Kick-off: six-axis arm for MIG welding

Small fabrication shops can't find enough welders for repeat work. They want a collaborative arm that stands on the welding table, learns a seam by hand and then welds beside the operator. We plan to build 500 a year.

**Performance**
- Payload 5 kg at the tool flange. Reach 922 mm, from the shoulder's axis to the last axis.
- 180°/s at every joint, and at least 280° of travel.
- Return to a taught point within ±0.1 mm.
- If the power fails in any pose, the arm stays up.
- A 200 N sideways knock on the torch's neck must not shift the torch in its mount.
- The welder must be able to free the arm and store points with a hand near the torch, and see the arm's state from any side.

**Limits**
- Arm at most 25 kg without torch and table fixing, so that it can be lifted into place.
- Footprint within 240 × 240 mm.
- IP54, among spatter and grinding dust. Welding current must stay out of the arm.
- Our existing control box gives 48 V and 300 W on average.

**What it must fit**
- Tables with four M8 threads on a 194 mm square.
- Customers' own stands, which take a robot foot with four 9 mm holes on a 132 mm circle and two 8 mm pins.
- Tools to ISO 9409-1-50-4-M6.
- The usual 350 A air-cooled machine torch: 33 mm body, clamping seat 32 mm across and 31.1 mm long, 0.75 kg, hose 29 mm.

**Cost:** aim for a works cost of 5,000 euros, without torch and control box.

**Shop:** we mill, turn, grind, weld, paint and assemble. Suppliers within reach offer forging, sheet metal, every kind of casting, extrusion, plastic and rubber moulding, printing, heat treatment, circuit boards and the usual drive components.

The designer's answer:

**Five kilos at arm's length**

The worst pose is the arm stretched level. I put the teaching grip, bracket and torch, about 1.6 kg, on top of the 5 kg: 6.6 × 9.81 × 0.92 = 60 N m at the shoulder. The links add about as much again, so I carry 125 N m there and 13 N m at the first wrist joint. Both are estimates until the links are weighed.

±0.1 mm at 922 mm is 0.11 mrad. A planetary gearbox with 3 arc minutes of play would let the tip wander 0.8 mm, so I take strain wave gears. At 101:1, 180°/s asks 30 × 101 = 3,030 rpm of the motor.

One joint size throughout would be the cheapest to make, but it fails both ways. A wrist link built on a shoulder-sized joint weighs about 4.4 kg against 1.5 kg, and three of them take the arm past 25 kg. A wrist-sized joint can't lift the arm. So there are two sizes, three of each:

- J1 to J3: size 25 gear and a frameless 85 mm motor of 1.9 N m. Through the gear it gives 1.9 × 101 × 0.72 = 138 N m without end.
- J4 to J6: size 14 gear and a 50 mm motor of 0.28 N m, which gives 0.28 × 101 × 0.6 = 17 N m.

The gears' ratings at 2,000 rpm are only 87 and 10 N m. Their allowed average torques, 140 and 14 N m, cover the stretched pose if the estimates hold, and welding runs the motor at 200 rpm or less. Peak torque is 157 N m, so lifting at full stretch leaves about 32 N m for acceleration. Spring-applied brakes hold 2 × 101 = 202 and 0.4 × 101 = 40 N m.

**Three parallel axes instead of an in-line wrist**

An in-line wrist needs its motors back in the forearm, with shafts or belts nested through each other: three different drive trains. I offset the wrist axes by 102 mm instead, so each wrist joint is the same unit in the same T-shaped housing. At 500 arms that makes 1,500 a year of each housing and drive, which serves the cost aim. The price is a bulkier wrist in tight corners.

Upper arm and forearm are 425 and 395 mm between axes; the last offset adds 102, giving 922. The upper arm stands 138 mm beside the base axis, and a cast elbow brings the forearm back into the base's plane.

The upper arm is a 6061 tube, 90 mm outside with a 5 mm wall. The drive's peak of 157 N m and a knock across the stretched arm with its torch pointing outward, 200 × 1.16 = 232 N m, add up to √(157² + 232²) = 280 N m. That makes 280,000 / 26,900 = 10.4 MPa, so stiffness decides: a 60 mm tube with the same wall would bend 3.7 times as far.

**One drive that comes apart**

Each drive is built on the bench round a hollow shaft. The motor's rotor is bonded to it, the gear's cam sits in front and the brake behind. A bearing plate carries the front bearing, a flanged cup the rear bearing and the stator. Both are turned from 6061 with their seats and pilots cut in one chucking, which keeps the cam within about 0.013 mm of centre. The shaft is 42CrMo4, hardened and then ground, because two seals and the driving flats work on it.

The motor-side encoder gives the angle. If one joint made the whole tip error, 0.1 mm would still be 0.6° at the motor. A second ring on the output only tells which of the 101 turns the motor is in.

Screws at the turning seams would catch spatter. The link on each drive's output side therefore ends in a spigot hidden under the next housing's skirt. Radial countersunk screws, twelve M4 or eight M3, draw its thin wall onto the drive's output flange. I expect friction to hold 260 and 50 N m, against peaks of 157 and 28. A greased wiper in the skirt runs on a stainless sleeve.

**Wires through turning joints**

Drives in the control box would need three motor, two brake and seven encoder wires per joint: 72 cores. I put a drive board in each joint, so two power and four signal wires pass from board to board. They run through the hollow axes, 18 mm clear in the large joints and 11 in the small, and twist up to 175° each way. Slip rings would allow endless turning, which nobody asked for.

Gate drivers and brakes have their own 48 V lines. The stop button opens them with the main rail, so the brakes close even while a coasting motor feeds that rail. In the large joints an aluminium plate leads the transistors' heat into the housing.

The welding hose stays outside, sliding in loops strapped to both long links.

**The torch end**

The tool flange carries the ISO face, a light ring, a button and an M12 socket. A waisted grip with two buttons bolts to it, and a bracket holds the torch beside it, 133 mm off the last axis. Set parallel to that axis, the torch would weld 133 mm off it, and turning J6 would swing the tip widely. Tilted 23°, its tip comes back to 133 − 247 × sin 23° = 36 mm. A 2 mm acetal liner separates torch and clamp.

A knock of 200 N at mid-neck, 129 mm from the clamp, gives 26 N m. On the 36 × 28 mm seat that is 25,800 / (36 × 28² / 6) = 5.5 MPa, and 7.8 MPa if it hits the neck's far end at 184 mm, where cold acetal yields at about 65. The clamp screws' own pressure comes on top, and heat and creep lower what the liner bears.

**How the pieces are made**

A large housing milled from solid would start as a 6 kg block. Its room is wider than its mouth, so a plain die can't draw it; gravity casting in A356 round sand cores can, and the tooling suits 1,500 a year. Foot and elbow are cast too. Bores and seats are then machined. Large caps are moulded in translucent polycarbonate and small ones in PC-ABS, with pressed silicone rings beneath them. Tubes, flanges and carriers are turned, and bracket parts milled from bar. Gears, motors, brakes, bearings, shaft seals and torch are bought.

The table's 194 mm square doesn't match the foot's 132 mm circle, so a steel plate 216 mm square and 30 mm thick joins them.

**Assembly and service**

The first drive is screwed to the foot, the foot to the plate. The housing slides over the drive and is screwed to it from the cap side; then the next drive follows. From J3 on, each drive is first screwed to the link that it turns, and slides into the waiting housing with it. Drive boards and their plugs stay reachable under the caps. The forearm tube is bonded and pinned at both ends, so it is replaced whole with elbow and J4 housing; the wrist unbolts at J4.

**Check against the brief**

- Payload 5 kg: to be tested. 125 N m against 138 leaves a tenth, on estimated masses. At J4, 13 N m against the gear's 14 leaves little for a tool whose centre lies far out; the distance allowed has to be worked out.
- Reach: met, 922 mm.
- Speed: met without load, 3,030 rpm against the motors' 3,100; loaded and stretched, to be tested.
- Travel: the joints give 320 to 350°, of which the stops asked for below must leave at least 280°, but on a table the upper arm meets the top, which leaves J2 about 210°: missed there. A pedestal in place of the plate would free J2 but stand less stiffly: does the buyer want it, or will 210° do on a table? J6 with the hose strapped on is to be tested, since a wide turn draws more hose to the wrist.
- ±0.1 mm: to be tested.
- Staying up: met on paper, 202 N m against 125 and 40 against 13.
- Knock: the liner bears it on paper. That clamp screws and bracket joints keep the torch from shifting isn't shown: their grip has to be worked out, then tested. The arm won't stand still: at J5 a knock at mid-neck makes up to 200 × 0.343 = 69 N m, more than its motor (28), brake (40) or screwed link (50) holds, and at full reach J1 sees about 200 × 1.16 = 232 N m against 157. Those joints are pushed round. The small link must get more or larger screws, to hold more than the knock; then the wrist's gear and link need a test.
- Teaching by hand: the grip has the buttons; how easily the arm follows the hand, without a force sensor, is to be tested.
- Welding beside the operator: not shown. With arm and torch stretched out, J1 alone at 180°/s moves the torch's tip at π × 1.27 = 4 m/s; the speeds that keep a contact within ISO/TS 15066 must be worked out and measured.
- Visible state: to be tested. The light ring shows it from the sides, but end-on grip or wrist hides the ring. Lamps on the large joints' drive boards therefore light the translucent caps from within. In the pose drawn, the wrist reaches 145 mm to the side of the base axis, and the caps of J2 and J3 stand at 206 to 221 mm, in sight past it. A trial has to show that ring or cap is in sight from every side in every working pose.
- Arm mass: about 23 kg with grip and bracket against 25, but on estimates: not shown until the arm is weighed.
- Footprint: met, 216 × 216 mm.
- IP54, and welding current kept out: both to be tested. Plate and foot also join the welding table to the earth core, so the plate's insulation from the table has to be worked out.
- Supply: missed. At a welding pace the main rail takes 6.3 A × 48 V = 300 W, and the open brakes 0.78 A × 48 V = 37 W more. Loaded moves at full speed, one after another, take 14 A or 670 W. Between seams the controller must rest the arm on its brakes, motors off, until the average is back within 300 W; the cycle time this costs has to be worked out, and the box tested for how long it bears a seam's load and the 14 A.
- Table, stand, tool and torch fits: met, with M8 clearance holes on a 194 mm square, four 9 mm and two 8 mm holes on 132 mm, four M6 on 50 mm, and a 32 × 31 mm liner in the 31.1 mm seat.
- Cost: not costed, which must be done before tooling is ordered. Repeated joints, bar-turned parts and simple casting tools serve it.

There are no hard stops; software alone limits travel. That puts the safety of the wiring on the controller: overtwisted wires could join the main rail to the brakes' line and hold a brake open. Nor can the encoder rings tell a joint that has run 10° past one end of its 350° from one at the other end. The brief asks for only 280°, so each joint must get a stop, for which there is room round the gear. Plain steel won't do: at full stretch and 180°/s, payload and torch alone bring 6.6 × 2.89² / 2 = 28 J. To stop them within the 260 N m that a large link's screws hold, the stop must give by at least 28 / 260 = 0.11 rad, or 6°. Such a buffer has to be worked out for both sizes, and the loaded arm run into it at full speed as a test.

**Twisted wires and a hungry arm**

The model that follows has no stops yet. They, the small link and the contact speeds hold up the release of any arm, the lights' trial and the supply that of the series; J2's travel waits for the buyer's answer.

design.py (build123d, millimetres) builds the pieces and their assembly, and ends with product, the parts list, where each made piece names the folder of its shop programs. Its other words: bodies: what moves as one, the first standing still; joins: how the copies of a body hold; joints: a tree, each at 0 in the pose drawn; couples: gears, screws, belts and cables; cables: drawn only; order: each copy with the way it comes from, and how far; show: about six seconds of the product at work; stands: false if it is held, hung or bolted down; mounted: what a wall, door or bench holds; yearly: how many are made in a year; spec: the ratings, loads, sizes and flows of such a product; drives: what moves each axis; tools: tool points with their payload; unit: two parts of one bought reducer or screw; harnesses: wires and cables with their ends, holds and runs, cut to length. Part 1 of 3:

FILE: design.py
"""Six-axis welding cobot, 5 kg, 922 mm, on its plate, with teaching grip, torch bracket and MIG torch."""

import math
from collections import namedtuple

from build123d import *


# ---------------------------------------------------------------- links and pose
SHOULDER_H, UPPER_ARM, FOREARM, FLANGE_REACH = 152, 425, 395, 100
POSE = {1: 0, 2: -95, 3: -114, 4: -37, 5: 93, 6: -45}
TRAVEL = {1: (-175, 175), 2: (-265, 85), 3: (-160, 160), 4: (-265, 85), 5: (-175, 175), 6: (-175, 175)}
RATIO, SPEED = 101, 180  # 202 teeth in the circular spline, 200 on the fixed flexspline

# ---------------------------------------------------------------- fits and threads
SLIP, SNUG, PILOT_PLAY, BOND, EPOXY, KEY_PLAY, LEAD_IN = 0.03, 0.01, 0.08, 0.06, 0.16, 0.1, 0.5
PRESS, BEARING_PRESS, TUBE_PRESS, WEAR_PRESS = 0.02, 0.01, 0.04, 0.08  # reamed or bored, ground, turned, a thin drawn sleeve
PITCH = {2: 0.4, 2.5: 0.45, 3: 0.5, 4: 0.7, 5: 0.8, 6: 1, 8: 1.25, 12: 1}  # M12 x 1: tool socket and wrist button
CLEAR = {2.5: 2.9, 3: 3.4, 4: 4.5, 5: 5.5, 6: 6.6, 8: 9}
HEAD = {2.5: 4.5, 3: 5.5, 4: 7, 5: 8.5, 6: 10, 8: 13}
SEAT = {2.5: 5, 3: 6, 4: 7.6, 5: 9.5, 6: 11, 8: 15}
KEY = {2.5: 2, 3: 2.5, 4: 3, 5: 4, 6: 5, 8: 6}
SINK = {3: 6.72, 4: 8.96}  # ISO 10642
SUNK = 0.2  # how far a countersunk head lies under a round face

# ---------------------------------------------------------------- what all joints share
SEAM, SOCKET_Z, SEAM_SEAL_H, LUG_H = 0.5, 2, 3, 8
WEAR_T, WEAR_H, SPIGOT_RELIEF = 0.4, 3.2, 0.3  # the seam seal's steel track, and the step down to the spigot's screws
CAP_WALL, CAP_DISH, CAP_RIM, LIP_SQUEEZE, WASHER_T = 2.2, 1.5, 7.5, 0.4, 0.5
RING_BAND, RING_FOOT, RING_SQUEEZE, RING_FIT = 1, 1.5, 0.4, 0.99
BOARD_T, STANDOFF_H, STANDOFF_STUD, SPRING_H, SHAFT_SEAL_H, CARRIER_H = 1.6, 8, 5, 1.5, 4, 9
BRACKET_T, BRACKET_W, BRACKET_H, BRACKET_R, BRACKET_GAP, TIE_Z = 1.5, 7, 7.7, 15, 2.8, 4.8
CORNERS = (45, 135, 225, 315)
HOUSING_ANGLES = (15, 75, 105, 165, 195, 255, 285, 345)
POSTS, BRAKE_ANGLES = (60, 300, 180), (0, 120, 240)
ENCODER_LEAD, LINK_DOWEL, CARRIER_DOWEL, MARK = 90, 12, 270, 90
CODE_RING_T, HUB_H, HUB_LIP, TAIL_BEARING_W, TRACK_GAP = 1, 4, 0.8, 4, 1.4  # a track lies 0.5 from its sensor, which is 0.9 high
SHIM_T, CUP_PILOT_H, BRAKE_HUB_H, SEAL_WEB = 0.5, 2, 6, 0.8
BRIDGE_Y, BRIDGE_L, BRIDGE_W, PAD_T, PAD_GAP = -38, 38, 8, 2, 1.5  # the large drive board's row of transistors, and the pad over it
HEAT_PLATE_L, HEAT_PLATE_T, HEAT_SCREW_R, HEAT_SCREWS = 62, 4, 52.5, (240, 270, 300)


class Size:
    """One size of joint. z runs from the turning seam to the cap, x along the branch."""

    def __init__(self, **sizes):
        vars(self).update(sizes)
        self.neck_d = self.d - 1
        self.room_d = self.spigot_d + 1
        self.relief_d = self.spigot_d - 2 * SPIGOT_RELIEF
        self.wear_d = self.spigot_d + 2 * WEAR_T
        self.gear_end = self.gear_z + self.gear_len
        self.wave_z = self.gear_z + 3
        self.groove_z = self.wave_z - self.clip_t - 0.1
        self.groove_d = self.flats - 0.1
        self.inner_seal_z = self.gear_z - SHAFT_SEAL_H
        self.shaft_z = self.inner_seal_z + 1
        self.floor = self.gear_end + self.flange_t
        self.flange_z = self.floor + self.flange_t
        self.ledge = self.flange_z + self.flange_t + 1
        self.stator_z = self.floor + 2
        self.stack_z = self.stator_z + (self.stator_h - self.stack) / 2
        self.seal_back = self.floor - self.bearing_w - 1
        self.seal_z = self.seal_back - SHAFT_SEAL_H
        self.pilot_d = self.stator_d + 3
        self.brake_z = self.wall_z + self.bearing_w + 2 * SPRING_H
        self.brake_hub_z = self.brake_z + 1.8
        self.carrier_z = self.brake_z + self.brake_h
        self.tail_d = self.shaft_d - 1
        self.encoder_z = self.carrier_z + CARRIER_H
        self.track_z = self.encoder_z - TRACK_GAP
        self.shaft_end = self.track_z - TAIL_BEARING_W - HUB_LIP
        self.tail_z = self.shaft_end + SHIM_T + HUB_LIP
        self.tail_end = self.tail_z + TAIL_BEARING_W
        self.output_track_z = self.encoder_z + BOARD_T + TRACK_GAP
        self.drive_z = self.encoder_z + BOARD_T + STANDOFF_H
        self.bracket_z = self.drive_z + BOARD_T + STANDOFF_H + BRACKET_T
        self.cap_z = self.rear + self.ring_h
        self.bearing = self.shaft_d, self.bearing_d, self.bearing_w
        self.tail_bearing = self.tail_bore, self.tail_seat, TAIL_BEARING_W
        step = 360 // self.holes
        self.radial_angles = range(0, 360, step)
        self.spline_angles = [a + step / 2 for a in range(0, 360, step)]
        self.side = Location(Plane((self.branch, 0, self.cross), x_dir=(0, 0, 1), z_dir=(1, 0, 0)))


LARGE = Size(
    name="Large", d=117, cross=72, branch=66, blend=7, rear=136, ring_h=4, cap_h=15, cap_m=3, cap_r=53, lug_r=49.5, window=24,
    spigot_d=110, spigot_h=15, socket_d=102, throat_d=80, radial_z=9.2, holes=12, m=4, radial_l=12, pin_r=46, pin_l=10,
    gear_z=16, gear_len=37, gear_d=110, gear_r=51, spline_d=85, spline_r=38.5, spline_h=14, teeth_d=64, race_d=88, roller=4, hat_t=3, hat_d=92, wave_h=11,
    flange_t=5, carrier_d=91, hub_d=48, stator_d=85, shrink=0.09, stator_bore=53, stator_h=26, stack=18, rotor_bore=36, wall_z=88,
    motor_lead=210, brake_lead=150, lead_r=38.5, notch_r=44.5, notch_d=18, nose_d=26, inner_seal_d=34, clip_t=1.5, preload=160,
    shaft_d=30, bearing_d=42, bearing_w=7, shaft_seal_d=37, flats=27.5, tube_d=22, brake_d=80, brake_h=15, brake_bore=40, square=33, disc_d=62, post_r=35,
    track_d=44, track_room=60, tail_bore=20, tail_seat=27, drive_d=94, housing_l=25, carrier_l=20, spline_l=30, brake_l=25, rated=87, peak=157,
)
SMALL = Size(
    name="Small", d=80, cross=55, branch=47, blend=6.5, rear=106, ring_h=3, cap_h=16, cap_m=2.5, cap_r=35, lug_r=32, window=16,
    spigot_d=72, spigot_h=12.5, socket_d=66, throat_d=50, radial_z=7.8, holes=8, m=3, radial_l=10, pin_r=29.5, pin_l=8,
    gear_z=13, gear_len=24, gear_d=70, gear_r=32, spline_d=50, spline_r=22, spline_h=9, teeth_d=36, race_d=53, roller=2.5, hat_t=2.5, hat_d=56, wave_h=6,
    flange_t=4, carrier_d=55.5, hub_d=31, stator_d=50, shrink=0.07, stator_bore=30, stator_h=16, stack=8, rotor_bore=22.5, wall_z=61,
    motor_lead=270, brake_lead=210, lead_r=22, notch_r=26.5, notch_d=12, nose_d=18, inner_seal_d=24, clip_t=1.2, preload=50,
    shaft_d=20, bearing_d=27, bearing_w=4, shaft_seal_d=26, flats=18, tube_d=15, brake_d=54, brake_h=13, brake_bore=27, square=22, disc_d=38, post_r=22,
    track_d=34, track_room=36, tail_bore=15, tail_seat=21, drive_d=60, housing_l=20, carrier_l=16, spline_l=20, brake_l=20, rated=10, peak=28,
)
SIZE = {1: LARGE, 2: LARGE, 3: LARGE, 4: SMALL, 5: SMALL, 6: SMALL}

# ---------------------------------------------------------------- plate, foot and tubes
PLATE_W, PLATE_T, PLATE_HOLES, PLATE_EDGE = 216, 30, 194, 0.5
FOOT_D, FOOT_H, FOOT_RIM, FOOT_CONE, FOOT_WALL, FOOT_ROOF = 150, SHOULDER_H - LARGE.cross, 17, 64, 7, 71
BOLT_R, BOLT_Z, RECESS_Z, RECESS_R, RECESS_AT = 66, 21, 22.2, 15, 73.5
BOLTS, FOOT_PINS = (0, 90, 180, 270), (45, 225)
EARTH_R, EARTH_SPOT, LUG_T, LOCK_WASHER_T = 44, 1, 1, 0.8
OUTER_EARTH_ANGLE, OUTER_EARTH_Z = -28, 10
CABLE_ANGLE, CABLE_D, CABLE_Z, NOTCH_W = -45, 12.5, 9, 16
GROMMET_R, GROMMET_LEN, GROMMET_RIM, GROMMET_BORE = 65, 9, 2, CABLE_D - 0.6
SADDLE_R, SADDLE_L, SADDLE_W, SADDLE_H, SADDLE_BITE, SADDLE_SCREW, SADDLE_SEAT = 54, 46, 12, 8.5, 0.7, 17.5, 4.5
SADDLE_Z = CABLE_Z + SADDLE_BITE
RIB_W, RIB_Z, RIB_STOCK = 12, SADDLE_Z + SADDLE_H, 1.5
CORD_D, CORD_R, CORD_GROOVE = 1.5, 72.4, (2, 1.15)
UPPER_D, UPPER_WALL, UPPER_LEN = 90, 5, UPPER_ARM - 2 * LARGE.branch
COLLAR_BAND, COLLAR_H, COLLAR_FIT = 12, 26, 0.98
FORE_D, FORE_WALL, ELBOW_X, ELBOW_LAP, ELBOW_WALL, ELBOW_BORE, SLEEVE_H, SLEEVE_BORE = 80, 4.5, 75, 25, 5, 62, 38, 52
ELBOW_FULL = 0.88  # under 1, the outer curve is fuller than an ellipse
FORE_LEN = FOREARM - ELBOW_X - SMALL.branch

# ---------------------------------------------------------------- tool end and torch; z runs outward from the flange face
TOOL_D, TOOL_LEN, TOOL_BAND, LIGHT_H, LIGHT_D, TOOL_PILOT, TOOL_ROOM, TOOL_FLOOR = 78, FLANGE_REACH - SMALL.cross, 10, 4, 72, 56, 52, 14
ISO_D, ISO_H, ISO_R, ISO_RECESS, ISO_PIN = 63, 8, 25, 31.5, 135  # ISO 9409-1-50-4-M6; the grip's buttons stand between two of its screws
TOOL_SCREWS, TOOL_SCREW_Z = [22.5 + 45 * k for k in range(8)], -12
TOOL_BOARD_D, TOOL_POST_R, TOOL_POSTS, TOOL_SPACER = 50, 18, (67.5, 157.5, 292.5), 2
TOOL_PIN = 101  # clocks the flange to J6 within 0.04 degrees, between a screw and a light pipe
LAMPS, PIPE_D, PIPE_L = range(0, 360, 45), 2.5, 10.5
PORT_Z, PORT_SINK, BUTTON_ANGLE = -21, 1.5, 225
PORTS = 0, BUTTON_ANGLE
GRIP_D, GRIP_BORE, GRIP_LEN, GRIP_FLOOR, GRIP_END, GRIP_SCREW_R = 64, 60.5, 92, 6, 110, 34.5
GRIP_BUTTONS, GRIP_LEAD_Z, GRIP_LEAD_ANGLE, FLUTE_D, FLUTE_R = (27, 47), 12, 330, 18, 44
FLUTES, GRIP_SCREWS = range(45, 360, 60), range(15, 360, 60)
BAR_W, BAR_TOP, BAR_LOW, BAR_BACK, LAP = 20, 97, 123, -14, (42, 68)
BAR_SCREWS, LAP_SCREW = (-4, 20), (52, 111)
LAP_PINS, BAR_PINS = ((47, 102), (63, 118.5)), (8, 31)  # blind
TORCH_X, TORCH_Z, TORCH_TILT, TORCH_D, TORCH_BACK, TORCH_FRONT, TORCH_TIP = 133, 124, 23, 33, -120, 52, 247
CLAMP_W, CLAMP_H, CLAMP_GAP, CLAMP_EAR, CLAMP_SCREW, LINER_D = 62, 28, 1, 7, 25.5, 36
TORCH_SEAT_D, LINER_RIM, LINER_SLIT = 32, 1.5, 3
GUARD_R, GUARD_TURN, HOSE_D = 260, 28, 29
STRAP_W, STRAP_T, HOSE_PLAY, UPPER_STRAP, FORE_STRAP = 14, 2, 2, 223, 216

# ---------------------------------------------------------------- frames: each joint's housing side and output side
FLIP = Rot(180, 0, 0)
CASE, OUT = {}, {}
OUT[1] = Pos(0, 0, PLATE_T + FOOT_H)
CASE[1] = OUT[1] * Rot(0, 0, 90 + POSE[1])
OUT[2] = CASE[1] * LARGE.side
CASE[2] = OUT[2] * Rot(0, 0, 90 + POSE[2])
CASE[3] = CASE[2] * Pos(UPPER_ARM, 0, 0) * Rot(0, 0, 180)
OUT[3] = CASE[3] * Rot(0, 0, 180 + POSE[3])
CASE[4] = OUT[3] * Pos(FOREARM, 0, SMALL.cross - LARGE.branch) * Rot(0, 180, 0)
OUT[4] = CASE[4] * Rot(0, 0, -90 - POSE[4])
CASE[5] = OUT[4] * SMALL.side.inverse()
OUT[5] = CASE[5] * Rot(0, 0, -POSE[5])
CASE[6] = OUT[5] * SMALL.side.inverse()
OUT[6] = CASE[6] * Rot(0, 0, 180 - POSE[6])
FOOT = Pos(0, 0, PLATE_T)
UPPER, UPPER_TOP, FORE = CASE[2] * LARGE.side, CASE[3] * LARGE.side, CASE[4] * SMALL.side
TOOL = OUT[6] * Pos(0, 0, -TOOL_LEN) * FLIP
TILT = Pos(TORCH_X, 0, TORCH_Z) * Rot(0, -TORCH_TILT, 0)
TORCH = TOOL * TILT

# ---------------------------------------------------------------- features
Bore = namedtuple("Bore", "place d depth kind sink")  # cut from the origin of place along its -z


def circle(r, z, angles, turn=Location()):
    """Places on a bolt circle."""
    return [Rot(0, 0, a) * Pos(r, 0, z) * turn for a in angles]


def radial(r, z, angles):
    """Places round a cylinder, their z pointing outward."""
    return circle(r, z, angles, Rot(0, 90, 0))


def bores(places, d, depth, kind="drill", sink=0):
    """Holes of one kind: drill, flat (a counterbore), tap or ream."""
    return [Bore(place, d, depth, kind, sink) for place in places]


def shifted(frame, holes):
    return [hole._replace(place=frame * hole.place) for hole in holes]


def pilot(hole):
    """Diameter and depth of the drill that goes before a tap or reamer."""
    if hole.kind == "tap":
        return round(hole.d - PITCH[hole.d] + 0.001, 2 if hole.d < 3 else 1), hole.depth + 3 * PITCH[hole.d]
    return (round(hole.d) - 0.2, hole.depth + 1) if hole.kind == "ream" else (hole.d, hole.depth)


def chamfered(points):
    """An outline of (r, z) in which each corner (r, z, c) is broken by c."""
    outline = []
    for k, point in enumerate(points):
        if len(point) == 2:
            outline.append(point)
            continue
        for other in (points[k - 1], points[(k + 1) % len(points)]):
            share = point[2] / math.dist(point[:2], other[:2])
            outline.append(tuple(a + (b - a) * share for a, b in zip(point[:2], other)))
    return outline


def section(points):
    """A half section on the XZ plane."""
    return Face(Wire.make_polygon([(r, 0, z) for r, z in chamfered(points)]))


def band(bore, d, z0, z1, c=0):
    """The half section of a plain ring."""
    corners = [(bore / 2, z0), (d / 2, z0), (d / 2, z1), (bore / 2, z1)]
    return [(r, z, c) if c and r else (r, z) for r, z in corners]


def drill(holes):
    """Cuts the holes into the part that is being built."""
    for kind in dict.fromkeys(hole[1:] for hole in holes):
        hole = Bore(None, *kind)
        (d, depth), r = pilot(hole), hole.d / 2
        mouth = [(0, SUNK), (hole.sink / 2 + SUNK, SUNK), (r, r - hole.sink / 2)] if hole.sink else [(0, 0), (r, 0)]
        run_out = [(d / 2, -hole.depth), (d / 2, -depth)] if d < hole.d else []
        point = 0 if hole.kind == "flat" else 0.3 * d
        cutter = Solid.revolve(section([*mouth, (r, -hole.depth), *run_out, (0, -depth - point)]), 360, Axis.Z)
        add([h.place * cutter for h in holes if h[1:] == kind], mode=Mode.SUBTRACT, clean=False)


def spigot_profile(s):
    """From the shoulder round the spigot and into its socket. Behind the wear sleeve's seat it is relieved, so that a seal's lip passes clear of the countersinks.
    The radial screws draw this thin wall onto the plug all round: friction then holds 260 N m in a large joint and 50 in a small one"""
    seat, r = s.spigot_d / 2, s.relief_d / 2
    return [(seat, 0), (seat, WEAR_H), (r, WEAR_H + 0.8), (r, s.spigot_h, 0.7), (s.socket_d / 2, s.spigot_h, LEAD_IN), (s.socket_d / 2, SOCKET_Z), (s.throat_d / 2, SOCKET_Z)]


def spigot_holes(s):
    """The dowel has play in the socket's floor: it only lets the plug in one way round"""
    screws, wall = radial(s.relief_d / 2, s.radial_z, s.radial_angles), (s.relief_d - s.socket_d) / 2
    return [*bores(screws, CLEAR[s.m], wall + 1, sink=SINK[s.m] + 2 * SUNK), *bores(circle(s.pin_r, SOCKET_Z, [LINK_DOWEL]), s.m + KEY_PLAY, s.m + 0.5)]


def plug_holes(s):
    """Threads and dowel hole of whatever sits in a spigot's socket"""
    return [*bores(radial(s.socket_d / 2, s.radial_z, s.radial_angles), s.m, s.radial_l - (s.relief_d - s.socket_d) / 2 + 1.5, "tap"),
            *bores(circle(s.pin_r, SOCKET_Z, [LINK_DOWEL], FLIP), s.m - PRESS, s.pin_l - s.m, "ream")]


def zero_mark(d, z, angle=MARK):
    """One of the two dimples that face each other across a turning seam at the middle of the joint's travel."""
    return bores(radial(d / 2 + 0.3, z, [angle]), 2, 0.6)


# ---------------------------------------------------------------- plate and foot
def plate_holes():
    corners = circle(PLATE_HOLES / math.sqrt(2), PLATE_T, CORNERS)
    return [*bores(corners, SEAT[8], 9, "flat", sink=SEAT[8] + 2 * PLATE_EDGE), *bores(corners, CLEAR[8], PLATE_T + 0.5),
            *bores(circle(BOLT_R, PLATE_T, BOLTS), 8, 17, "tap"), *bores(circle(BOLT_R, PLATE_T, FOOT_PINS), 8 - PRESS, 12, "ream")]


def make_mounting_plate():
    with BuildPart() as plate:
        with BuildSketch():
            RectangleRounded(PLATE_W, PLATE_W, 2)
        extrude(amount=PLATE_T)
        chamfer(plate.edges().filter_by(Plane.XY), PLATE_EDGE)
        drill(plate_holes())
    return plate.part


def foot_skin():
    """The flared skirt with its four bolt recesses."""
    with BuildPart() as skin:
        revolve(section([(0, 0), (FOOT_D / 2, 0), (FOOT_D / 2 - 0.5, FOOT_RIM), (LARGE.d / 2, FOOT_CONE), (LARGE.neck_d / 2, FOOT_H), (0, FOOT_H)]))
        fillet(skin.edges().filter_by(GeomType.CIRCLE).filter_by_position(Axis.Z, FOOT_CONE - 1, FOOT_CONE + 1), 25)
        fillet(skin.edges().filter_by(GeomType.CIRCLE).filter_by_position(Axis.Z, FOOT_RIM - 1, FOOT_RIM + 1), 15)
        with Locations(*circle(RECESS_AT, RECESS_Z, BOLTS)):
            Cone(RECESS_R - 0.8, RECESS_R + 0.3, FOOT_H - BOLT_Z, align=(Align.CENTER, Align.CENTER, Align.MIN), mode=Mode.SUBTRACT)
    return skin.part


def foot_room():
    """The hollow between the bosses of bolts and dowels and the two ribs of the cable clamp"""
    low, high = FOOT_D / 2 - FOOT_WALL, LARGE.d / 2 - FOOT_WALL
    with BuildPart() as room:
        revolve(section([(0, -3), (low, -3), (low - 1, FOOT_RIM - 1), (high, FOOT_CONE - 2), (high - 0.5, FOOT_ROOF, 1.5), (0, FOOT_ROOF)]))
        with Locations(*circle(RECESS_AT, -3, BOLTS)):
            Cone(RECESS_R + 4, RECESS_R + 6, FOOT_ROOF, align=(Align.CENTER, Align.CENTER, Align.MIN), mode=Mode.SUBTRACT)
        with Locations(*circle(BOLT_R + 2, -3, FOOT_PINS)):
            Cone(10, 12, FOOT_ROOF, align=(Align.CENTER, Align.CENTER, Align.MIN), mode=Mode.SUBTRACT)
        with BuildSketch(*map(Plane, saddle_screws(RIB_Z - RIB_STOCK))):
            SlotCenterPoint((RIB_W, 0), (0, 0), RIB_W)
        extrude(amount=-FOOT_ROOF, taper=-1.5, mode=Mode.SUBTRACT)
    return room.part


def saddle_screws(z):
    return [Rot(0, 0, CABLE_ANGLE) * Pos(SADDLE_R, y, z) * FLIP for y in (-SADDLE_SCREW, SADDLE_SCREW)]


def saddle_seat():
    """Centre line and width of the cut that faces both ribs."""
    return Rot(0, 0, CABLE_ANGLE) * Edge.make_line((SADDLE_R, 3 - SADDLE_L / 2), (SADDLE_R, SADDLE_L / 2 - 3)), SADDLE_W + 2


def saddle_threads():
    return bores(saddle_screws(RIB_Z), 4, 9, "tap")


def foot_holes():
    """Four 9 mm holes on a 132 mm circle and two 8 mm locating holes."""
    return [*bores(circle(BOLT_R, 0, BOLTS, FLIP), CLEAR[8], BOLT_Z + 1), *bores(circle(BOLT_R, 0, FOOT_PINS, FLIP), 8 + PRESS, 9, "ream")]


EARTHS = circle(EARTH_R, FOOT_ROOF + EARTH_SPOT, [CABLE_ANGLE], FLIP) + radial(FOOT_D / 2 - 0.2, OUTER_EARTH_Z, [OUTER_EARTH_ANGLE])


def earth_spot_face():
    return bores([EARTHS[0] * Pos(0, 0, 2 * EARTH_SPOT)], 10, 2 * EARTH_SPOT, "flat")


def earth_holes():
    """A thread under the roof, for the cable's earth core, and another on the rim."""
    return bores(EARTHS[:1], 4, 8.5, "tap") + bores(EARTHS[1:], 4, FOOT_WALL + 3, "tap")


def foot_top_holes():
    return shifted(Pos(0, 0, FOOT_H), spigot_holes(LARGE) + zero_mark(LARGE.neck_d, -3, MARK + 90))


def bolt_seats():
    """Spot faces, which also clear the heads of the cast wall."""
    return bores(circle(BOLT_R, BOLT_Z + 24, BOLTS), HEAD[8] + 1, 24, "flat")


def make_foot():
    with BuildPart() as foot:
        add(foot_skin())
        revolve(Pos(0, 0, FOOT_H) * section([(LARGE.throat_d / 2, 0), *spigot_profile(LARGE)]))
        add(foot_room(), mode=Mode.SUBTRACT)
        revolve(section(band(0, LARGE.throat_d, FOOT_ROOF - 1, FOOT_H + SOCKET_Z)), mode=Mode.SUBTRACT)
        with BuildSketch(Plane.YZ.rotated((0, 0, CABLE_ANGLE))):
            SlotCenterToCenter(2 * CABLE_Z, NOTCH_W, rotation=90)
        extrude(amount=FOOT_D, mode=Mode.SUBTRACT)
        with BuildSketch():
            SlotArc(*saddle_seat())
        extrude(amount=RIB_Z, mode=Mode.SUBTRACT)
        revolve(section(band(2 * CORD_R - CORD_GROOVE[0], 2 * CORD_R + CORD_GROOVE[0], 0, CORD_GROOVE[1])), mode=Mode.SUBTRACT)
        drill(foot_holes() + bolt_seats() + earth_spot_face() + earth_holes() + saddle_threads() + foot_top_holes())
    return foot.part


def make_foot_grommet():
    """Seals between notch, plate and cable; its rim keeps it in the foot's wall"""
    with BuildPart() as grommet:
        for width, length in ((NOTCH_W + 0.4, GROMMET_LEN), (NOTCH_W + 5, -GROMMET_RIM)):
            with BuildSketch():
                SlotCenterToCenter(2 * CABLE_Z, width, rotation=90)
                split(bisect_by=Plane.ZX.offset(-0.4))
                with Locations((0, CABLE_Z)):
                    Circle(GROMMET_BORE / 2, mode=Mode.SUBTRACT)
            extrude(amount=length)
    return grommet.part


def make_foot_seal():
    """Round cord, squeezed 23% against the plate; its ends butt on the grommet"""
    gap = math.degrees(math.asin(NOTCH_W / 2 / CORD_R))
    with BuildPart() as cord:
        with BuildSketch(Plane.XZ.rotated((0, 0, gap))), Locations((CORD_R, CORD_GROOVE[1] - CORD_D / 2)):
            Circle(CORD_D / 2)
        revolve(revolution_arc=360 - 2 * gap)
    return cord.part


def cable_saddle_outline():
    with BuildSketch() as outline:
        RectangleRounded(SADDLE_L, SADDLE_H, 0.5, align=(Align.CENTER, Align.MAX))
        with Locations((0, SADDLE_BITE)):
            Circle(CABLE_D / 2, mode=Mode.SUBTRACT)
        fillet(outline.vertices().sort_by_distance((0, 0))[:2], 1.5)
    return outline.sketch


def cable_saddle_holes():
    screws = [side_place(x, 0, -SADDLE_H) for x in (-SADDLE_SCREW, SADDLE_SCREW)]
    return [*bores(screws, SEAT[4], SADDLE_SEAT, "flat"), *bores(screws, CLEAR[4], SADDLE_H + 0.5)]


def make_cable_saddle():
    """Two of them, screwed shut under the foot's ribs, squeeze the floor cable's jacket by 1.4 mm and hold about 400 N and 2.5 N m"""
    with BuildPart() as saddle:
        extrude(cable_saddle_outline(), SADDLE_W / 2, both=True)
        drill(cable_saddle_holes())
    return saddle.part


# ---------------------------------------------------------------- housings, caps and rings
def housing_skin(s, stock=0, branch_stock=0):
    """Barrel and branch, blended."""
    with BuildPart() as skin:
        with BuildSketch(Plane.XY.offset(SEAM - stock).rotated((0, 0, 180))):
            Circle(s.d / 2)
        extrude(amount=s.rear + 2 * stock - SEAM)
        with BuildSketch(Plane(s.side).offset(-s.branch)):
            Circle(s.neck_d / 2)
        extrude(amount=s.branch + branch_stock)
        fillet([e for e in skin.edges() if e.geom_type not in (GeomType.LINE, GeomType.CIRCLE)], s.blend)
    return skin.part


def housing_bore(s):
    """Seal seat, skirt, pilot and ledge, turned in one chucking"""
    seat, pilot_z = s.wear_d / 2 + 2, s.gear_end - 1
    return [(seat, SEAM, 0.3), (seat, SEAM + SEAM_SEAL_H), (s.room_d / 2, SEAM + SEAM_SEAL_H), (s.room_d / 2, pilot_z - 1), (s.spigot_d / 2, pilot_z),
            (s.spigot_d / 2, s.flange_z), (s.carrier_d / 2 + 0.5, s.flange_z, LEAD_IN), (s.carrier_d / 2 + 0.5, s.ledge)]


def housing_room(s):
    """The cored room behind the ledge, up to the lip from which the cap's lugs are milled"""
    return [(s.room_d / 2, s.ledge, 1.5), (s.room_d / 2, s.rear - LUG_H - 4), (s.lug_r, s.rear - LUG_H)]


def branch_room(s):
    """The cored pocket between the socket and the barrel's wall"""
    with BuildPart() as room:
        with BuildSketch(Plane(s.side).offset(-5)):
            Ellipse(s.throat_d / 2 - 3, s.neck_d / 2 - 7)
        extrude(amount=0.3 * s.d + 5 - s.branch)
        with BuildSketch(Plane(s.side).offset(s.spigot_h + 20)):
            Circle(s.throat_d / 2)
        extrude(amount=0.3 * s.d - s.branch - s.spigot_h - 20)
        Cylinder(s.d / 2 + 0.5, 2 * s.rear, rotation=(0, 0, 180), mode=Mode.SUBTRACT)
    return room.part


def cable_window(s):
    """Centre along z, length, width and corner radius of the window in the barrel's wall"""
    low, high = s.ledge + 1, s.cross + s.throat_d / 2 - 8
    return (low + high) / 2, high - low, s.window, 4.5


def lug_gap(s):
    """Cutter radius, path radius and arcs of the gaps between the lugs; a large housing keeps three more for its heat plate"""
    arcs = [(-31, 31), (59, 121), (149, 211), (254, 256), (284, 286)] if s is LARGE else [(a - 24, a + 24) for a in BOLTS]
    return 6, s.room_d / 2 - 6.2, arcs


def housing_jig_holes(s):
    ledge = [*bores(circle(s.gear_r, s.flange_z, HOUSING_ANGLES, FLIP), CLEAR[s.m], s.flange_t + 0.5), *bores(circle(s.gear_r, s.flange_z, [CARRIER_DOWEL], FLIP), 3 + KEY_PLAY, s.flange_t + 1.5)]
    return ledge + zero_mark(s.d, 6) + shifted(s.side, spigot_holes(s) + zero_mark(s.neck_d, -3))


def housing_holes(s):
    """Screw seats, and the threads of cap and heat plate"""
    return [*bores(circle(s.gear_r, s.ledge + 2, HOUSING_ANGLES), SEAT[s.m] + 0.4, 3, "flat"), *bores(circle(s.cap_r, s.rear, CORNERS), s.cap_m, LUG_H - 1, "tap"),
            *bores(circle(HEAT_SCREW_R, s.rear, HEAT_SCREWS if s is LARGE else ()), 3, LUG_H - 1, "tap")]


def make_housing(s):
    middle, length, width, corner = cable_window(s)
    cutter, path, arcs = lug_gap(s)
    with BuildPart() as housing:
        add(housing_skin(s))
        revolve(s.side * section([(s.throat_d / 2 - 1, 0), *spigot_profile(s)[:-1], (s.throat_d / 2 - 1, SOCKET_Z)]), Axis(s.side))
        revolve(section([(0, 0), (s.d / 2 + 1, 0), (s.d / 2 + 1, SEAM), *housing_bore(s), *housing_room(s), (s.lug_r, s.rear), (0, s.rear)]), mode=Mode.SUBTRACT)
        add(branch_room(s), mode=Mode.SUBTRACT)
        with BuildSketch(Plane(s.side)), Locations((middle - s.cross, 0)):
            RectangleRounded(length, width, corner)
        extrude(amount=-s.branch / 2, mode=Mode.SUBTRACT)
        with BuildSketch(Plane.XY.offset(s.rear)):
            for start, end in arcs:
                SlotArc(Edge.make_circle(path, start_angle=start, end_angle=end), 2 * cutter)
        extrude(amount=-LUG_H - 5, mode=Mode.SUBTRACT)
        drill(housing_holes(s) + housing_jig_holes(s))
    return housing.part


def cap_seat(s):
    return s.cap_h - s.cap_m - 1


def cap_skin(s):
    """A drafted drum with a rounded rim, a dished face and four screw pockets."""
    r, top = s.d / 2, s.cap_h
    with BuildPart() as skin:
        revolve(section([(0, 0), (r, 0), (r - 0.3, top), (r - CAP_RIM, top), (r - CAP_RIM - 2.5, top - CAP_DISH), (0, top - CAP_DISH)]))
        fillet(skin.edges().filter_by(GeomType.CIRCLE).group_by(Axis.Z)[-1].sort_by(SortBy.RADIUS)[-1], 1.8)
        with Locations(*circle(s.cap_r, cap_seat(s), CORNERS)):
            Cone(SEAT[s.cap_m] / 2 + 0.2, SEAT[s.cap_m] / 2 + 0.3, 5, align=(Align.CENTER, Align.CENTER, Align.MIN), mode=Mode.SUBTRACT)
    return skin.part


def make_cap(s):
    """The inner half of its wall goes on as a spigot, which carries the ring and backs it all round"""
    r, roof, hole = s.d / 2 - CAP_WALL, s.cap_h - CAP_WALL, CLEAR[s.cap_m] / 2
    spigot, low = s.d / 2 - RING_BAND, RING_FOOT - s.ring_h
    upright = (Align.CENTER, Align.CENTER, Align.MIN)
    with BuildPart() as cap:
        add(cap_skin(s))
        revolve(section([(0, low), (spigot - 0.05, low, 0.2), (spigot, 0), (0, 0)]))
        with BuildPart(mode=Mode.SUBTRACT):
            revolve(section([(0, low), (r, low), (r - 0.3, roof, 0.8), (r - CAP_RIM + 2.8, roof), (r - CAP_RIM + 0.3, roof - CAP_DISH), (0, roof - CAP_DISH)]))
            with Locations(*circle(s.cap_r + 0.8, low, CORNERS)):
                Cone(hole + 2.9, hole + 3.3, s.cap_h - low, align=upright, mode=Mode.SUBTRACT)
        with Locations(*circle(s.cap_r, -s.ring_h, CORNERS)):  # feet limit the ring's squeeze
            Cone(hole + 1.2, hole + 1.25, RING_FOOT, align=upright)
            Cone(hole + 0.2, hole, s.ring_h + cap_seat(s), align=upright, mode=Mode.SUBTRACT)
    return cap.part


def cap_ring_profile(s):
    """The band is stretched 1% onto the cap's spigot, whose end squeezes the foot by 21% against the housing's rim"""
    r, foot = s.d / 2, RING_FOOT + RING_SQUEEZE
    bore = RING_FIT * (r - RING_BAND)
    return [(r - CAP_WALL, 0), (r, 0), (r, s.ring_h), (bore, s.ring_h), (bore, foot), (r - CAP_WALL, foot)]


def make_cap_ring(s):
    with BuildPart() as ring:
        revolve(section(cap_ring_profile(s)))
    return ring.part


def lip_profile(shaft, d, h, rim=0.9, root=1.05):
    """A seal's half section: heel, back, and the lip with its lead-in, which points to +z and is drawn into its shaft."""
    r, heel, lip = d / 2, shaft / 2 + 0.4, shaft / 2 - LIP_SQUEEZE
    return [(heel, 0), (r, 0), (r, h), (r - rim, h), (r - root, 1), (heel + 0.45, 1), (lip + 0.85, h - 0.3), (lip + 0.45, h - 0.3), (lip, h - 0.8), (lip, h - 1.1)]


def seam_seal_profile(s):
    """A wiper, bonded in the skirt and greased: its lip points out toward the turning seam and runs on the wear sleeve"""
    return lip_profile(s.wear_d + 0.2, s.wear_d + 4.2, SEAM_SEAL_H, rim=0.85, root=0.9)


def make_seam_seal(s):
    with BuildPart() as seal:
        revolve(section(seam_seal_profile(s)))
    return seal.part


def make_wear_sleeve(s):
    """Pressed onto the spigot, down to its shoulder"""
    bore, r = (s.spigot_d - WEAR_PRESS) / 2, s.wear_d / 2
    return make_ring([(bore, 0), (r, 0), (r, WEAR_H - 0.6), (r - 0.2, WEAR_H), (bore, WEAR_H)])


# ---------------------------------------------------------------- upper arm and forearm
def upper_tube_profile():
    """A thick rim at each end fills the socket and takes the threads"""
    seat, r, bore, shoulder = (LARGE.socket_d - SLIP) / 2, UPPER_D / 2, UPPER_D / 2 - UPPER_WALL, LARGE.spigot_h
    end = [(bore, SOCKET_Z, LEAD_IN), (seat, SOCKET_Z, LEAD_IN), (seat, shoulder), (r, shoulder + 7)]
    return end + [(p[0], UPPER_LEN - p[1], *p[2:]) for p in reversed(end)]


def upper_tube_holes():
    return plug_holes(LARGE) + shifted(Pos(0, 0, UPPER_LEN) * FLIP, plug_holes(LARGE))


def make_upper_arm_tube():
    with BuildPart() as tube:
        revolve(section(upper_tube_profile()))
        drill(upper_tube_holes())
    return tube.part


def collar_profile():
    r, spigot, tube = LARGE.d / 2, COLLAR_FIT * LARGE.spigot_d / 2, COLLAR_FIT * UPPER_D / 2
    return [(spigot, 0), (r, 0), (r, COLLAR_BAND), (UPPER_D / 2 + 1.5, COLLAR_H), (tube, COLLAR_H), (tube, COLLAR_H - 2), (spigot, LARGE.spigot_h - 0.8)]


def make_collar():
    with BuildPart() as collar:
        revolve(section(collar_profile()))
    return collar.part


def elbow_body(wall=0, end_wall=0):
    """The bend from the J3 seam into the forearm: circles between an outer and an inner quarter ellipse."""
    r, circles = LARGE.neck_d / 2, []
    for angle in range(0, 91, 15):
        c, n = math.cos(math.radians(angle)), math.sin(math.radians(angle))
        outer = Vector(ELBOW_X - (ELBOW_X + r) * c**ELBOW_FULL, 0, -(LARGE.branch + FORE_D / 2) * n**ELBOW_FULL)
        inner = Vector(ELBOW_X - (ELBOW_X - r) * c, 0, -(LARGE.branch - FORE_D / 2) * n)
        across = inner - outer
        plane = Plane((outer + inner) / 2, x_dir=across, z_dir=Vector(0, 1, 0).cross(across))
        circles.append(Face(Wire.make_circle(across.length / 2 - wall - (end_wall - wall) * (angle / 90) ** 3, plane)))
    with BuildPart() as body:
        loft(circles)
    return body.part


ELBOW_END = Pos(ELBOW_X, 0, -LARGE.branch) * Rot(0, 90, 0)


def elbow_room(reach=ELBOW_LAP):
    """The cored passage"""
    with BuildPart() as room:
        add(elbow_body(ELBOW_WALL, (FORE_D - ELBOW_BORE) / 2 - 0.5))
        split(bisect_by=Plane.XY.offset(-ELBOW_WALL), keep=Keep.BOTTOM)
        revolve(section(band(0, LARGE.throat_d, -2 * ELBOW_WALL, reach)))
        revolve(ELBOW_END * section(band(0, ELBOW_BORE, 0, reach)), Axis(ELBOW_END))
    return room.part


def elbow_holes():
    pin = bores(radial(SMALL.spigot_d / 2, SMALL.radial_z, [180]), 3 - PRESS, 6, "ream")
    return spigot_holes(LARGE) + zero_mark(LARGE.neck_d, -3, -MARK) + shifted(ELBOW_END, pin)


def make_elbow():
    with BuildPart() as elbow:
        add(elbow_body())
        revolve(section([(0, 0), *spigot_profile(LARGE)[:-1], (0, SOCKET_Z)]))
        revolve(ELBOW_END * section([(0, 0), (SMALL.spigot_d / 2, 0), (SMALL.spigot_d / 2, ELBOW_LAP, 1), (0, ELBOW_LAP)]), Axis(ELBOW_END))
        add(elbow_room(), mode=Mode.SUBTRACT)
        drill(elbow_holes())
    return elbow.part


def forearm_tube_profile():
    """Both ends are bonded with epoxy, which also seals them: at 2 MPa a 25 mm lap bears 200 N m of bending and 400 of torque.
    The forearm stays in one piece, and the wrist unbolts at J4's own screws and dowel"""
    r, bore, seat = FORE_D / 2, FORE_D / 2 - FORE_WALL, (SMALL.spigot_d + EPOXY) / 2
    wrist, elbow = ([(bore, lap + 3), (seat, lap + 2), (seat, 0, LEAD_IN), (r, 0, LEAD_IN)] for lap in (SLEEVE_H, ELBOW_LAP))
    return wrist + [(p[0], FORE_LEN - p[1], *p[2:]) for p in reversed(elbow)]


def forearm_pins(r=FORE_D / 2):
    """A pin clocks each bonded end, on the side toward the upper arm"""
    return [place for z in (FORE_LEN - SMALL.radial_z, SLEEVE_H - ELBOW_LAP / 2) for place in radial(r, z, [180])]


def forearm_tube_holes():
    return bores(forearm_pins(), 3 + PRESS, FORE_WALL + 1, "ream")


def make_forearm_tube():
    with BuildPart() as tube:
        revolve(section(forearm_tube_profile()))
        drill(forearm_tube_holes())
    return tube.part


def sleeve_profile():
    """Carries the forearm tube on the J4 housing"""
    plug, r, bore, step = (SMALL.socket_d - SLIP) / 2, SMALL.spigot_d / 2, SLEEVE_BORE / 2, SMALL.gear_z
    return [(bore, SOCKET_Z, LEAD_IN), (plug, SOCKET_Z, LEAD_IN), (plug, step), (r, step, LEAD_IN), (r, SLEEVE_H, 1), (ELBOW_BORE / 2, SLEEVE_H, 1), (ELBOW_BORE / 2, step + 5), (bore, step + 5, 2)]


def sleeve_holes():
    return plug_holes(SMALL) + bores(forearm_pins(SMALL.spigot_d / 2)[1:], 3 - PRESS, 6, "ream")


def make_forearm_sleeve():
    with BuildPart() as sleeve:
        revolve(section(sleeve_profile()))
        drill(sleeve_holes())
    return sleeve.part


# ---------------------------------------------------------------- tool end
def tool_base_profile():
    r, web = TOOL_D / 2, 2 - TOOL_BAND
    return [(TOOL_PILOT / 2, -TOOL_BAND, 0.3), (r, -TOOL_BAND, 0.3), (r, 0, 0.3), *spigot_profile(SMALL), (SMALL.throat_d / 2, -3), (12, -3, LEAD_IN), (12, web, LEAD_IN), (TOOL_PILOT / 2, web)]


def tool_base_holes():
    return [*bores(circle(ISO_D / 2, -TOOL_BAND, TOOL_SCREWS, FLIP), 3, 8.5, "tap"), *bores(circle(ISO_D / 2, -TOOL_BAND, [-TOOL_PIN], FLIP), 3 - PRESS, 4.5, "ream"),
            *bores(circle(TOOL_POST_R, 2 - TOOL_BAND, [-a for a in TOOL_POSTS], FLIP), 3, 6.5, "tap")]


def tool_base_jig_holes():
    return spigot_holes(SMALL) + zero_mark(TOOL_D, -3, -MARK)


def make_tool_base():
    with BuildPart() as base:
        revolve(section(tool_base_profile()))
        drill(tool_base_holes() + tool_base_jig_holes())
    return base.part


LIGHT_Z = TOOL_BAND - TOOL_LEN
TOOL_BOARD_Z = LIGHT_Z - 2 + TOOL_SPACER
PIPES = radial(LIGHT_D / 2, TOOL_BOARD_Z + BOARD_T + 0.5, LAMPS)


def light_ring_profile():
    return band(LIGHT_D + 0.1, TOOL_D, 0, LIGHT_H - 0.05, 0.3)


def make_light_ring():
    with BuildPart() as ring:
        revolve(section(light_ring_profile()))
    return ring.part


def make_light_pipe():
    """Leads a side-view lamp's light through the flange's wall into the ring"""
    return make_ring(band(0, PIPE_D, -0.1 - PIPE_L, -0.1))


def tool_flange_outside():
    r, nose, step = TOOL_D / 2, (TOOL_PILOT - SLIP) / 2, LIGHT_Z + LIGHT_H
    return [(nose, LIGHT_Z - 1.8, 0.3), (nose, LIGHT_Z), (LIGHT_D / 2, LIGHT_Z, 0.3), (LIGHT_D / 2, step), (r, step, 0.3), (r, -ISO_H, LEAD_IN), (ISO_D / 2, -ISO_H), (ISO_D / 2, 0, LEAD_IN)]


def tool_flange_profile():
    return [(TOOL_ROOM / 2, LIGHT_Z - 1.8, 0.3), *tool_flange_outside(), (ISO_RECESS / 2, 0, LEAD_IN), (ISO_RECESS / 2, -6), (0, -6), (0, -TOOL_FLOOR), (TOOL_ROOM / 2, -TOOL_FLOOR)]


def tool_flange_holes():
    screws = circle(ISO_D / 2, 0, TOOL_SCREWS)
    return [*bores(circle(ISO_R, 0, BOLTS), 6, 8, "tap"), *bores(circle(ISO_R, 0, [ISO_PIN]), 6, 7, "ream"),
            *bores(screws, SEAT[3], -TOOL_SCREW_Z, "flat"), *bores(circle(ISO_D / 2, TOOL_SCREW_Z, TOOL_SCREWS), CLEAR[3], TOOL_SCREW_Z - LIGHT_Z + 0.3)]


def tool_flange_pin_hole():
    return bores(circle(ISO_D / 2, LIGHT_Z, [TOOL_PIN], FLIP), 3 + PRESS, 4.5, "ream")


def port_seat(angle):
    return bores(radial(TOOL_D / 2, PORT_Z, [angle]), 15, PORT_SINK, "flat")


def tool_flange_ports():
    """Threads of socket and button, and the holes of the light pipes."""
    ports, wall = radial(TOOL_D / 2, PORT_Z, PORTS), (TOOL_D - TOOL_ROOM) / 2
    return [*bores(ports, 12, wall + 3, "tap"), *bores(PIPES, PIPE_D + 0.1, wall - 2)]


def make_tool_flange():
    with BuildPart() as flange:
        revolve(section(tool_flange_profile()))
        drill(tool_flange_holes() + tool_flange_pin_hole() + port_seat(0) + port_seat(BUTTON_ANGLE) + tool_flange_ports())
    return flange.part


# ---------------------------------------------------------------- teaching grip and torch bracket
def grip_waist():
    """The two hollow arcs by which the waist flares out, each as start, a point on it and end."""
    r, waist = TOOL_D / 2, GRIP_D / 2
    return [(r, -2), (waist + 2, 6), (waist, 18)], [(waist, 66), (waist + 2, 79), (r, 88)]


def grip_inside():
    bore, skirt = GRIP_BORE / 2, (ISO_D + 0.05) / 2
    return [(bore, GRIP_LEN, LEAD_IN), (bore, GRIP_FLOOR), (15, GRIP_FLOOR), (15, 0), (skirt, 0), (skirt, 0.5 - ISO_H, LEAD_IN)]


def grip_holes():
    return [*bores(circle(ISO_R, 0, BOLTS, FLIP), CLEAR[6], GRIP_FLOOR + 1), *bores(circle(ISO_R, 0, [ISO_PIN], FLIP), 6 - PRESS, GRIP_FLOOR + 1, "ream")]


GRIP_END_PIN = Pos(GRIP_SCREW_R, 0, GRIP_LEN)  # lets the grip end on one way round


def grip_rim_holes():
    return [*bores(circle(GRIP_SCREW_R, GRIP_LEN, GRIP_SCREWS), 3, 6, "tap"), *bores([GRIP_END_PIN], 3 - PRESS, 5, "ream")]


def grip_ports():
    return [*(hole for z in GRIP_BUTTONS for hole in bores(radial(GRIP_D / 2, z, [BUTTON_ANGLE]), 10, 4, "ream")), *bores(radial(GRIP_D / 2 + 1, GRIP_LEAD_Z, [GRIP_LEAD_ANGLE]), 6, 4)]


def make_grip():
    upper, lower = grip_waist()
    r = TOOL_D / 2
    with BuildPart() as grip:
        with BuildSketch(Plane.XZ):
            with BuildLine():
                ThreePointArc(*upper)
                Line(upper[-1], lower[0])
                ThreePointArc(*lower)
                Polyline(*chamfered([lower[-1], (r, GRIP_LEN, LEAD_IN), *grip_inside(), (r, 0.5 - ISO_H, LEAD_IN), upper[0]]))
            make_face()
        revolve()
        with Locations(*circle(FLUTE_R, GRIP_LEN, FLUTES)):
            Cylinder(FLUTE_D / 2, 40, mode=Mode.SUBTRACT)
        drill(grip_holes() + grip_rim_holes() + grip_ports())
    return grip.part


def grip_end_profile():
    r, nose = TOOL_D / 2, (GRIP_BORE - 2 * SLIP) / 2
    return [(0, GRIP_LEN - 2), (nose, GRIP_LEN - 2, LEAD_IN), (nose, GRIP_LEN), (r, GRIP_LEN, LEAD_IN), (r, GRIP_END - 5, 1), (r - 1.5, GRIP_END - 5), (r - 1.5, GRIP_END, 1), (0, GRIP_END)]


def along_bar(z, xs=BAR_SCREWS):
    return [Pos(x, (CLAMP_GAP - BAR_W) / 2, z) for x in xs]


def grip_end_holes():
    screws = circle(GRIP_SCREW_R, GRIP_END, GRIP_SCREWS)
    return [*bores(screws, SEAT[3] + 0.5, 7, "flat"), *bores(screws, CLEAR[3], GRIP_END - GRIP_LEN + 0.5),
            *bores(along_bar(GRIP_END), 6, 12, "tap"), *bores(along_bar(GRIP_END, BAR_PINS), 5 - PRESS, 8, "ream")]


def grip_end_pin_hole():
    return bores([GRIP_END_PIN * FLIP], 3 + PRESS, 6, "ream")


def make_grip_end():
    with BuildPart() as end:
        revolve(section(grip_end_profile()))
        drill(grip_end_holes() + grip_end_pin_hole())
    return end.part


def side_place(x, z, y):
    """A place on the bracket whose z points to -y."""
    return Pos(x, y, z) * Rot(90, 0, 0)


def bracket_foot_outline():
    with BuildSketch() as outline:
        Polygon((BAR_BACK, GRIP_END), (LAP[0], GRIP_END), (LAP[0], BAR_TOP), (LAP[1], BAR_TOP), (LAP[1], BAR_LOW + 1), (BAR_BACK, BAR_LOW + 1), align=None)
        fillet(outline.vertices().sort_by_distance((LAP[0], GRIP_END))[0], 4.5)
        fillet(outline.vertices().group_by(Axis.X)[-1] + outline.vertices().group_by(Axis.X)[0], 1.5)
    return outline.sketch


def bracket_foot_holes():
    near = CLAMP_GAP / 2 - BAR_W
    return [*bores([side_place(*LAP_SCREW, near)], SEAT[6], 6, "flat"), *bores([side_place(*LAP_SCREW, near)], CLEAR[6], BAR_W + 0.5)]


def lap_pins():
    return [side_place(*pin, CLAMP_GAP / 2) for pin in LAP_PINS]


def bracket_foot_pin_holes():
    return bores([place * FLIP for place in lap_pins()], 5 + PRESS, 9, "ream")


def bracket_foot_sole_holes():
    return bores([place * FLIP for place in along_bar(GRIP_END, BAR_PINS)], 5 + PRESS, 9, "ream")


def bracket_foot_bolts():
    return [*bores(along_bar(BAR_LOW + 1), SEAT[6], 7, "flat"), *bores(along_bar(BAR_LOW + 1), CLEAR[6], BAR_LOW - GRIP_END + 1.5)]


def make_bracket_foot():
    with BuildPart() as foot:
        extrude(Plane.XZ.offset(-CLAMP_GAP / 2) * bracket_foot_outline(), BAR_W, dir=(0, -1, 0))
        drill(bracket_foot_holes() + bracket_foot_pin_holes() + bracket_foot_sole_holes() + bracket_foot_bolts())
    return foot.part


def bracket_arm_outline():
    """In the torch's frame: the level bar, then the clamp block square to the torch."""
    w, h = CLAMP_W / 2, CLAMP_H / 2
    top, low = [(TILT.inverse() * Pos(LAP[0], 0, z)).position for z in (BAR_TOP, BAR_LOW)]
    with BuildSketch() as outline:
        Polygon((top.X, top.Z), (-w, -h), (w, -h), (w, h), (-w, h), (low.X, low.Z), align=None)
        fillet([v for v in outline.vertices() if abs(v.X + w) < 0.1], 10)
        fillet([v for v in outline.vertices() if abs(v.X + w) > 10], 1.5)
    return outline.sketch


def clamp_screws(y):
    """Four screws draw the cap across the gap"""
    return [side_place(x, z, y) for x in (-CLAMP_SCREW, CLAMP_SCREW) for z in (-CLAMP_H / 4, CLAMP_H / 4)]


def bracket_arm_holes():
    lap = [*bores([side_place(*LAP_SCREW, CLAMP_GAP / 2)], 6, 13, "tap"), *bores(lap_pins(), 5 - PRESS, 9, "ream")]
    return [*shifted(TILT.inverse(), lap), *bores(clamp_screws(CLAMP_GAP / 2), 4, 11, "tap")]


def make_bracket_arm():
    with BuildPart() as arm:
        extrude(Plane.XZ.offset(-CLAMP_GAP / 2) * bracket_arm_outline(), BAR_W + 5, dir=(0, 1, 0))
        Cylinder(LINER_D / 2, 2 * CLAMP_H, mode=Mode.SUBTRACT)
        drill(bracket_arm_holes())
    return arm.part

def clamp_cap_outline():
    with BuildSketch() as outline:
        Circle(LINER_D / 2 + 4)
        Rectangle(CLAMP_W, 2 * CLAMP_EAR + CLAMP_GAP)
        fillet([v for v in outline.vertices() if abs(v.X) < CLAMP_SCREW], 4.5)
        Circle(LINER_D / 2, mode=Mode.SUBTRACT)
        split(bisect_by=Plane.XZ.offset(CLAMP_GAP / 2))
    return outline.sketch


def clamp_cap_holes():
    return [*bores(clamp_screws(-CLAMP_EAR - 4), SEAT[4], 4.5, "flat"), *bores(clamp_screws(-CLAMP_EAR), CLEAR[4], CLAMP_EAR)]


def make_clamp_cap():
    with BuildPart() as cap:
        extrude(clamp_cap_outline(), CLAMP_H / 2, both=True)
        drill(clamp_cap_holes())
    return cap.part


def liner_profile():
    """Its rims straddle the clamp, and it fills the torch's seat from shoulder to shoulder: the torch goes back within 0.2"""
    r, inner, outer = LINER_D / 2, CLAMP_H / 2 + 0.05, CLAMP_H / 2 + LINER_RIM
    end = [(r, inner), (r + LINER_RIM, inner), (r + LINER_RIM, outer, 0.3), (TORCH_SEAT_D / 2, outer, 0.1)]
    return end + [(p[0], -p[1], *p[2:]) for p in reversed(end)]


def make_torch_liner():
    """Keeps the welding current out of the arm's bearings"""
    with BuildPart() as liner:
        revolve(section(liner_profile()))
        with Locations((LINER_D / 2, 0, 0)):
            Box(10, LINER_SLIT, 2 * CLAMP_H, mode=Mode.SUBTRACT)
    return liner.part


# ---------------------------------------------------------------- torch and straps, bought
def make_torch_body():
    r, seat = TORCH_D / 2, CLAMP_H / 2 + LINER_RIM + 0.05
    with BuildPart() as body:
        revolve(section([(0, TORCH_BACK), (r + 1, TORCH_BACK, 1), (r + 1.5, -106), (r + 3, -106, 1), (r + 3, -91, 1), (r + 2, -91), (r + 2, -83, 1), (r, -83), (r, TORCH_FRONT), (0, TORCH_FRONT)]))
        revolve(section(band(TORCH_SEAT_D, LINER_D, -seat, seat)), mode=Mode.SUBTRACT)  # the clamping seat
        with Locations(*circle(r + 4, -98.5, range(10, 360, 20))):
            Cylinder(1.8, 15, mode=Mode.SUBTRACT)
    return body.part


def make_torch_neck():
    with BuildPart() as neck:
        revolve(section([(0, TORCH_FRONT), (TORCH_D / 2, TORCH_FRONT, 1), (TORCH_D / 2, 85, 1.5), (7.5, 85), (7.5, 173), (9, 173, 0.8), (9, 184), (0, 184)]))
    return neck.part


def make_torch_nozzle():
    """Gas nozzle round the contact tip and its wire"""
    with BuildPart() as nozzle:
        revolve(section([(0, 184), (11.5, 184, 1), (11.5, 225), (8.5, TORCH_TIP), (7.5, TORCH_TIP), (9.5, 215), (3.5, 215), (2.5, TORCH_TIP), (0.6, TORCH_TIP), (0.6, TORCH_TIP + 12), (0, TORCH_TIP + 12)]))
    return nozzle.part


def guard_place(angle):
    return Pos(-GUARD_R, 0, TORCH_BACK) * Rot(0, angle, 0) * Pos(GUARD_R, 0, 0)


def make_bend_guard():
    ribs = 20
    with BuildPart() as guard:
        with BuildSketch(Plane.XY.offset(TORCH_BACK)):
            Circle(12.5)
        revolve(axis=Axis((-GUARD_R, 0, TORCH_BACK), (0, 1, 0)), revolution_arc=GUARD_TURN)
        for k in range(ribs):
            place = guard_place(GUARD_TURN * (k + 0.6) / ribs)
            revolve(place * section(band(0, 34 - 0.2 * k, -1.7, 1.7, 1)), Axis(place))
    return guard.part


def hose_offset(tube_d):
    return (tube_d + HOSE_D + HOSE_PLAY) / 2 + STRAP_T


def make_strap(tube_d, buckles, tail):
    """Webbing drawn tight round the link, with a loose loop toward +x through which the hose slides as elbow and wrist move.
    A buckle lies at an angle, and so far along the tangent there; the tail is folded back between two angles."""
    r, hose, offset = tube_d / 2, (HOSE_D + HOSE_PLAY) / 2, hose_offset(tube_d)
    lean = math.acos((r - hose) / offset)
    c, n = math.cos(lean), math.sin(lean)
    with BuildPart() as strap:
        with BuildSketch():
            for t, mode in ((STRAP_T, Mode.ADD), (0, Mode.SUBTRACT)):
                a, b = ((r + t) * c, (r + t) * n), (offset + (hose + t) * c, (hose + t) * n)
                with BuildLine():
                    ThreePointArc(a, (-r - t, 0), (a[0], -a[1]))
                    Line((a[0], -a[1]), (b[0], -b[1]))
                    ThreePointArc((b[0], -b[1]), (offset + hose + t, 0), b)
                    Line(b, a)
                make_face(mode=mode)
            Circle(r + 0.9 * STRAP_T)
            Circle(r, mode=Mode.SUBTRACT)
        extrude(amount=STRAP_W / 2, both=True)
        with BuildPart():
            revolve(section(band(tube_d + STRAP_T, tube_d + 4 * STRAP_T, -STRAP_W / 2, STRAP_W / 2)))
            with BuildSketch(Plane.YZ.rotated((0, 0, sum(tail) / 2))):
                SlotOverall(tube_d * math.sin(math.radians(tail[1] - tail[0]) / 2), STRAP_W - 1)
            extrude(amount=tube_d, mode=Mode.INTERSECT)
        with BuildSketch(*[Plane(radial(r + 0.5, 0, [angle])[0] * Pos(0, along)) for angle, along in buckles]):
            RectangleRounded(STRAP_W + 7, 18, 3)
        extrude(amount=5)
    return strap.part


# ---------------------------------------------------------------- the drive's made pieces
def output_flange_profile(s):
    """The recess round the tube takes the seal that closes the hollow shaft's end against the gear's grease."""
    r, bore, nose, seat, top = (s.socket_d - SLIP) / 2, s.tube_d / 2 - 0.5, (s.teeth_d + 2 - SLIP) / 2, s.inner_seal_d / 2, s.gear_z + 1.8
    return [(bore, SOCKET_Z, 0.3), (r, SOCKET_Z, LEAD_IN), (r, s.gear_z, LEAD_IN), (nose, s.gear_z), (nose, top, 0.3), (nose - 3, top, 0.3), (nose - 3, s.gear_z),
            (seat, s.gear_z, LEAD_IN), (seat, s.inner_seal_z), (bore, s.inner_seal_z, 0.2)]


def output_flange_holes(s):
    screws = circle(s.spline_r, SOCKET_Z, s.spline_angles, FLIP)
    return [*bores(screws, SEAT[s.m], s.m + 0.5, "flat"), *bores(screws, CLEAR[s.m], s.gear_z - SOCKET_Z + 0.5), *bores(circle(BRACKET_R, SOCKET_Z, [180], FLIP), 3, 5.5, "tap")]


def make_output_flange(s):
    with BuildPart() as flange:
        revolve(section(output_flange_profile(s)))
        drill(output_flange_holes(s) + plug_holes(s))
    return flange.part


def cable_tube_profile(s):
    """Pressed into the flange; its tail runs in a ball bearing and carries the output ring's hub."""
    r, tail, end = s.tube_d / 2, s.shaft_end - 1, s.output_track_z + HUB_H
    press, seat = r - 0.5 + TUBE_PRESS / 2, (s.tail_bore - PRESS) / 2
    return [(r - 2, SOCKET_Z, 0.6), (press, SOCKET_Z, 0.3), (press, s.inner_seal_z), (r, s.inner_seal_z), (r, tail - 2), (seat, tail), (seat, end, 0.3), (r - 2, end, LEAD_IN)]


def make_cable_tube(s):
    with BuildPart() as tube:
        revolve(section(cable_tube_profile(s)))
    return tube.part
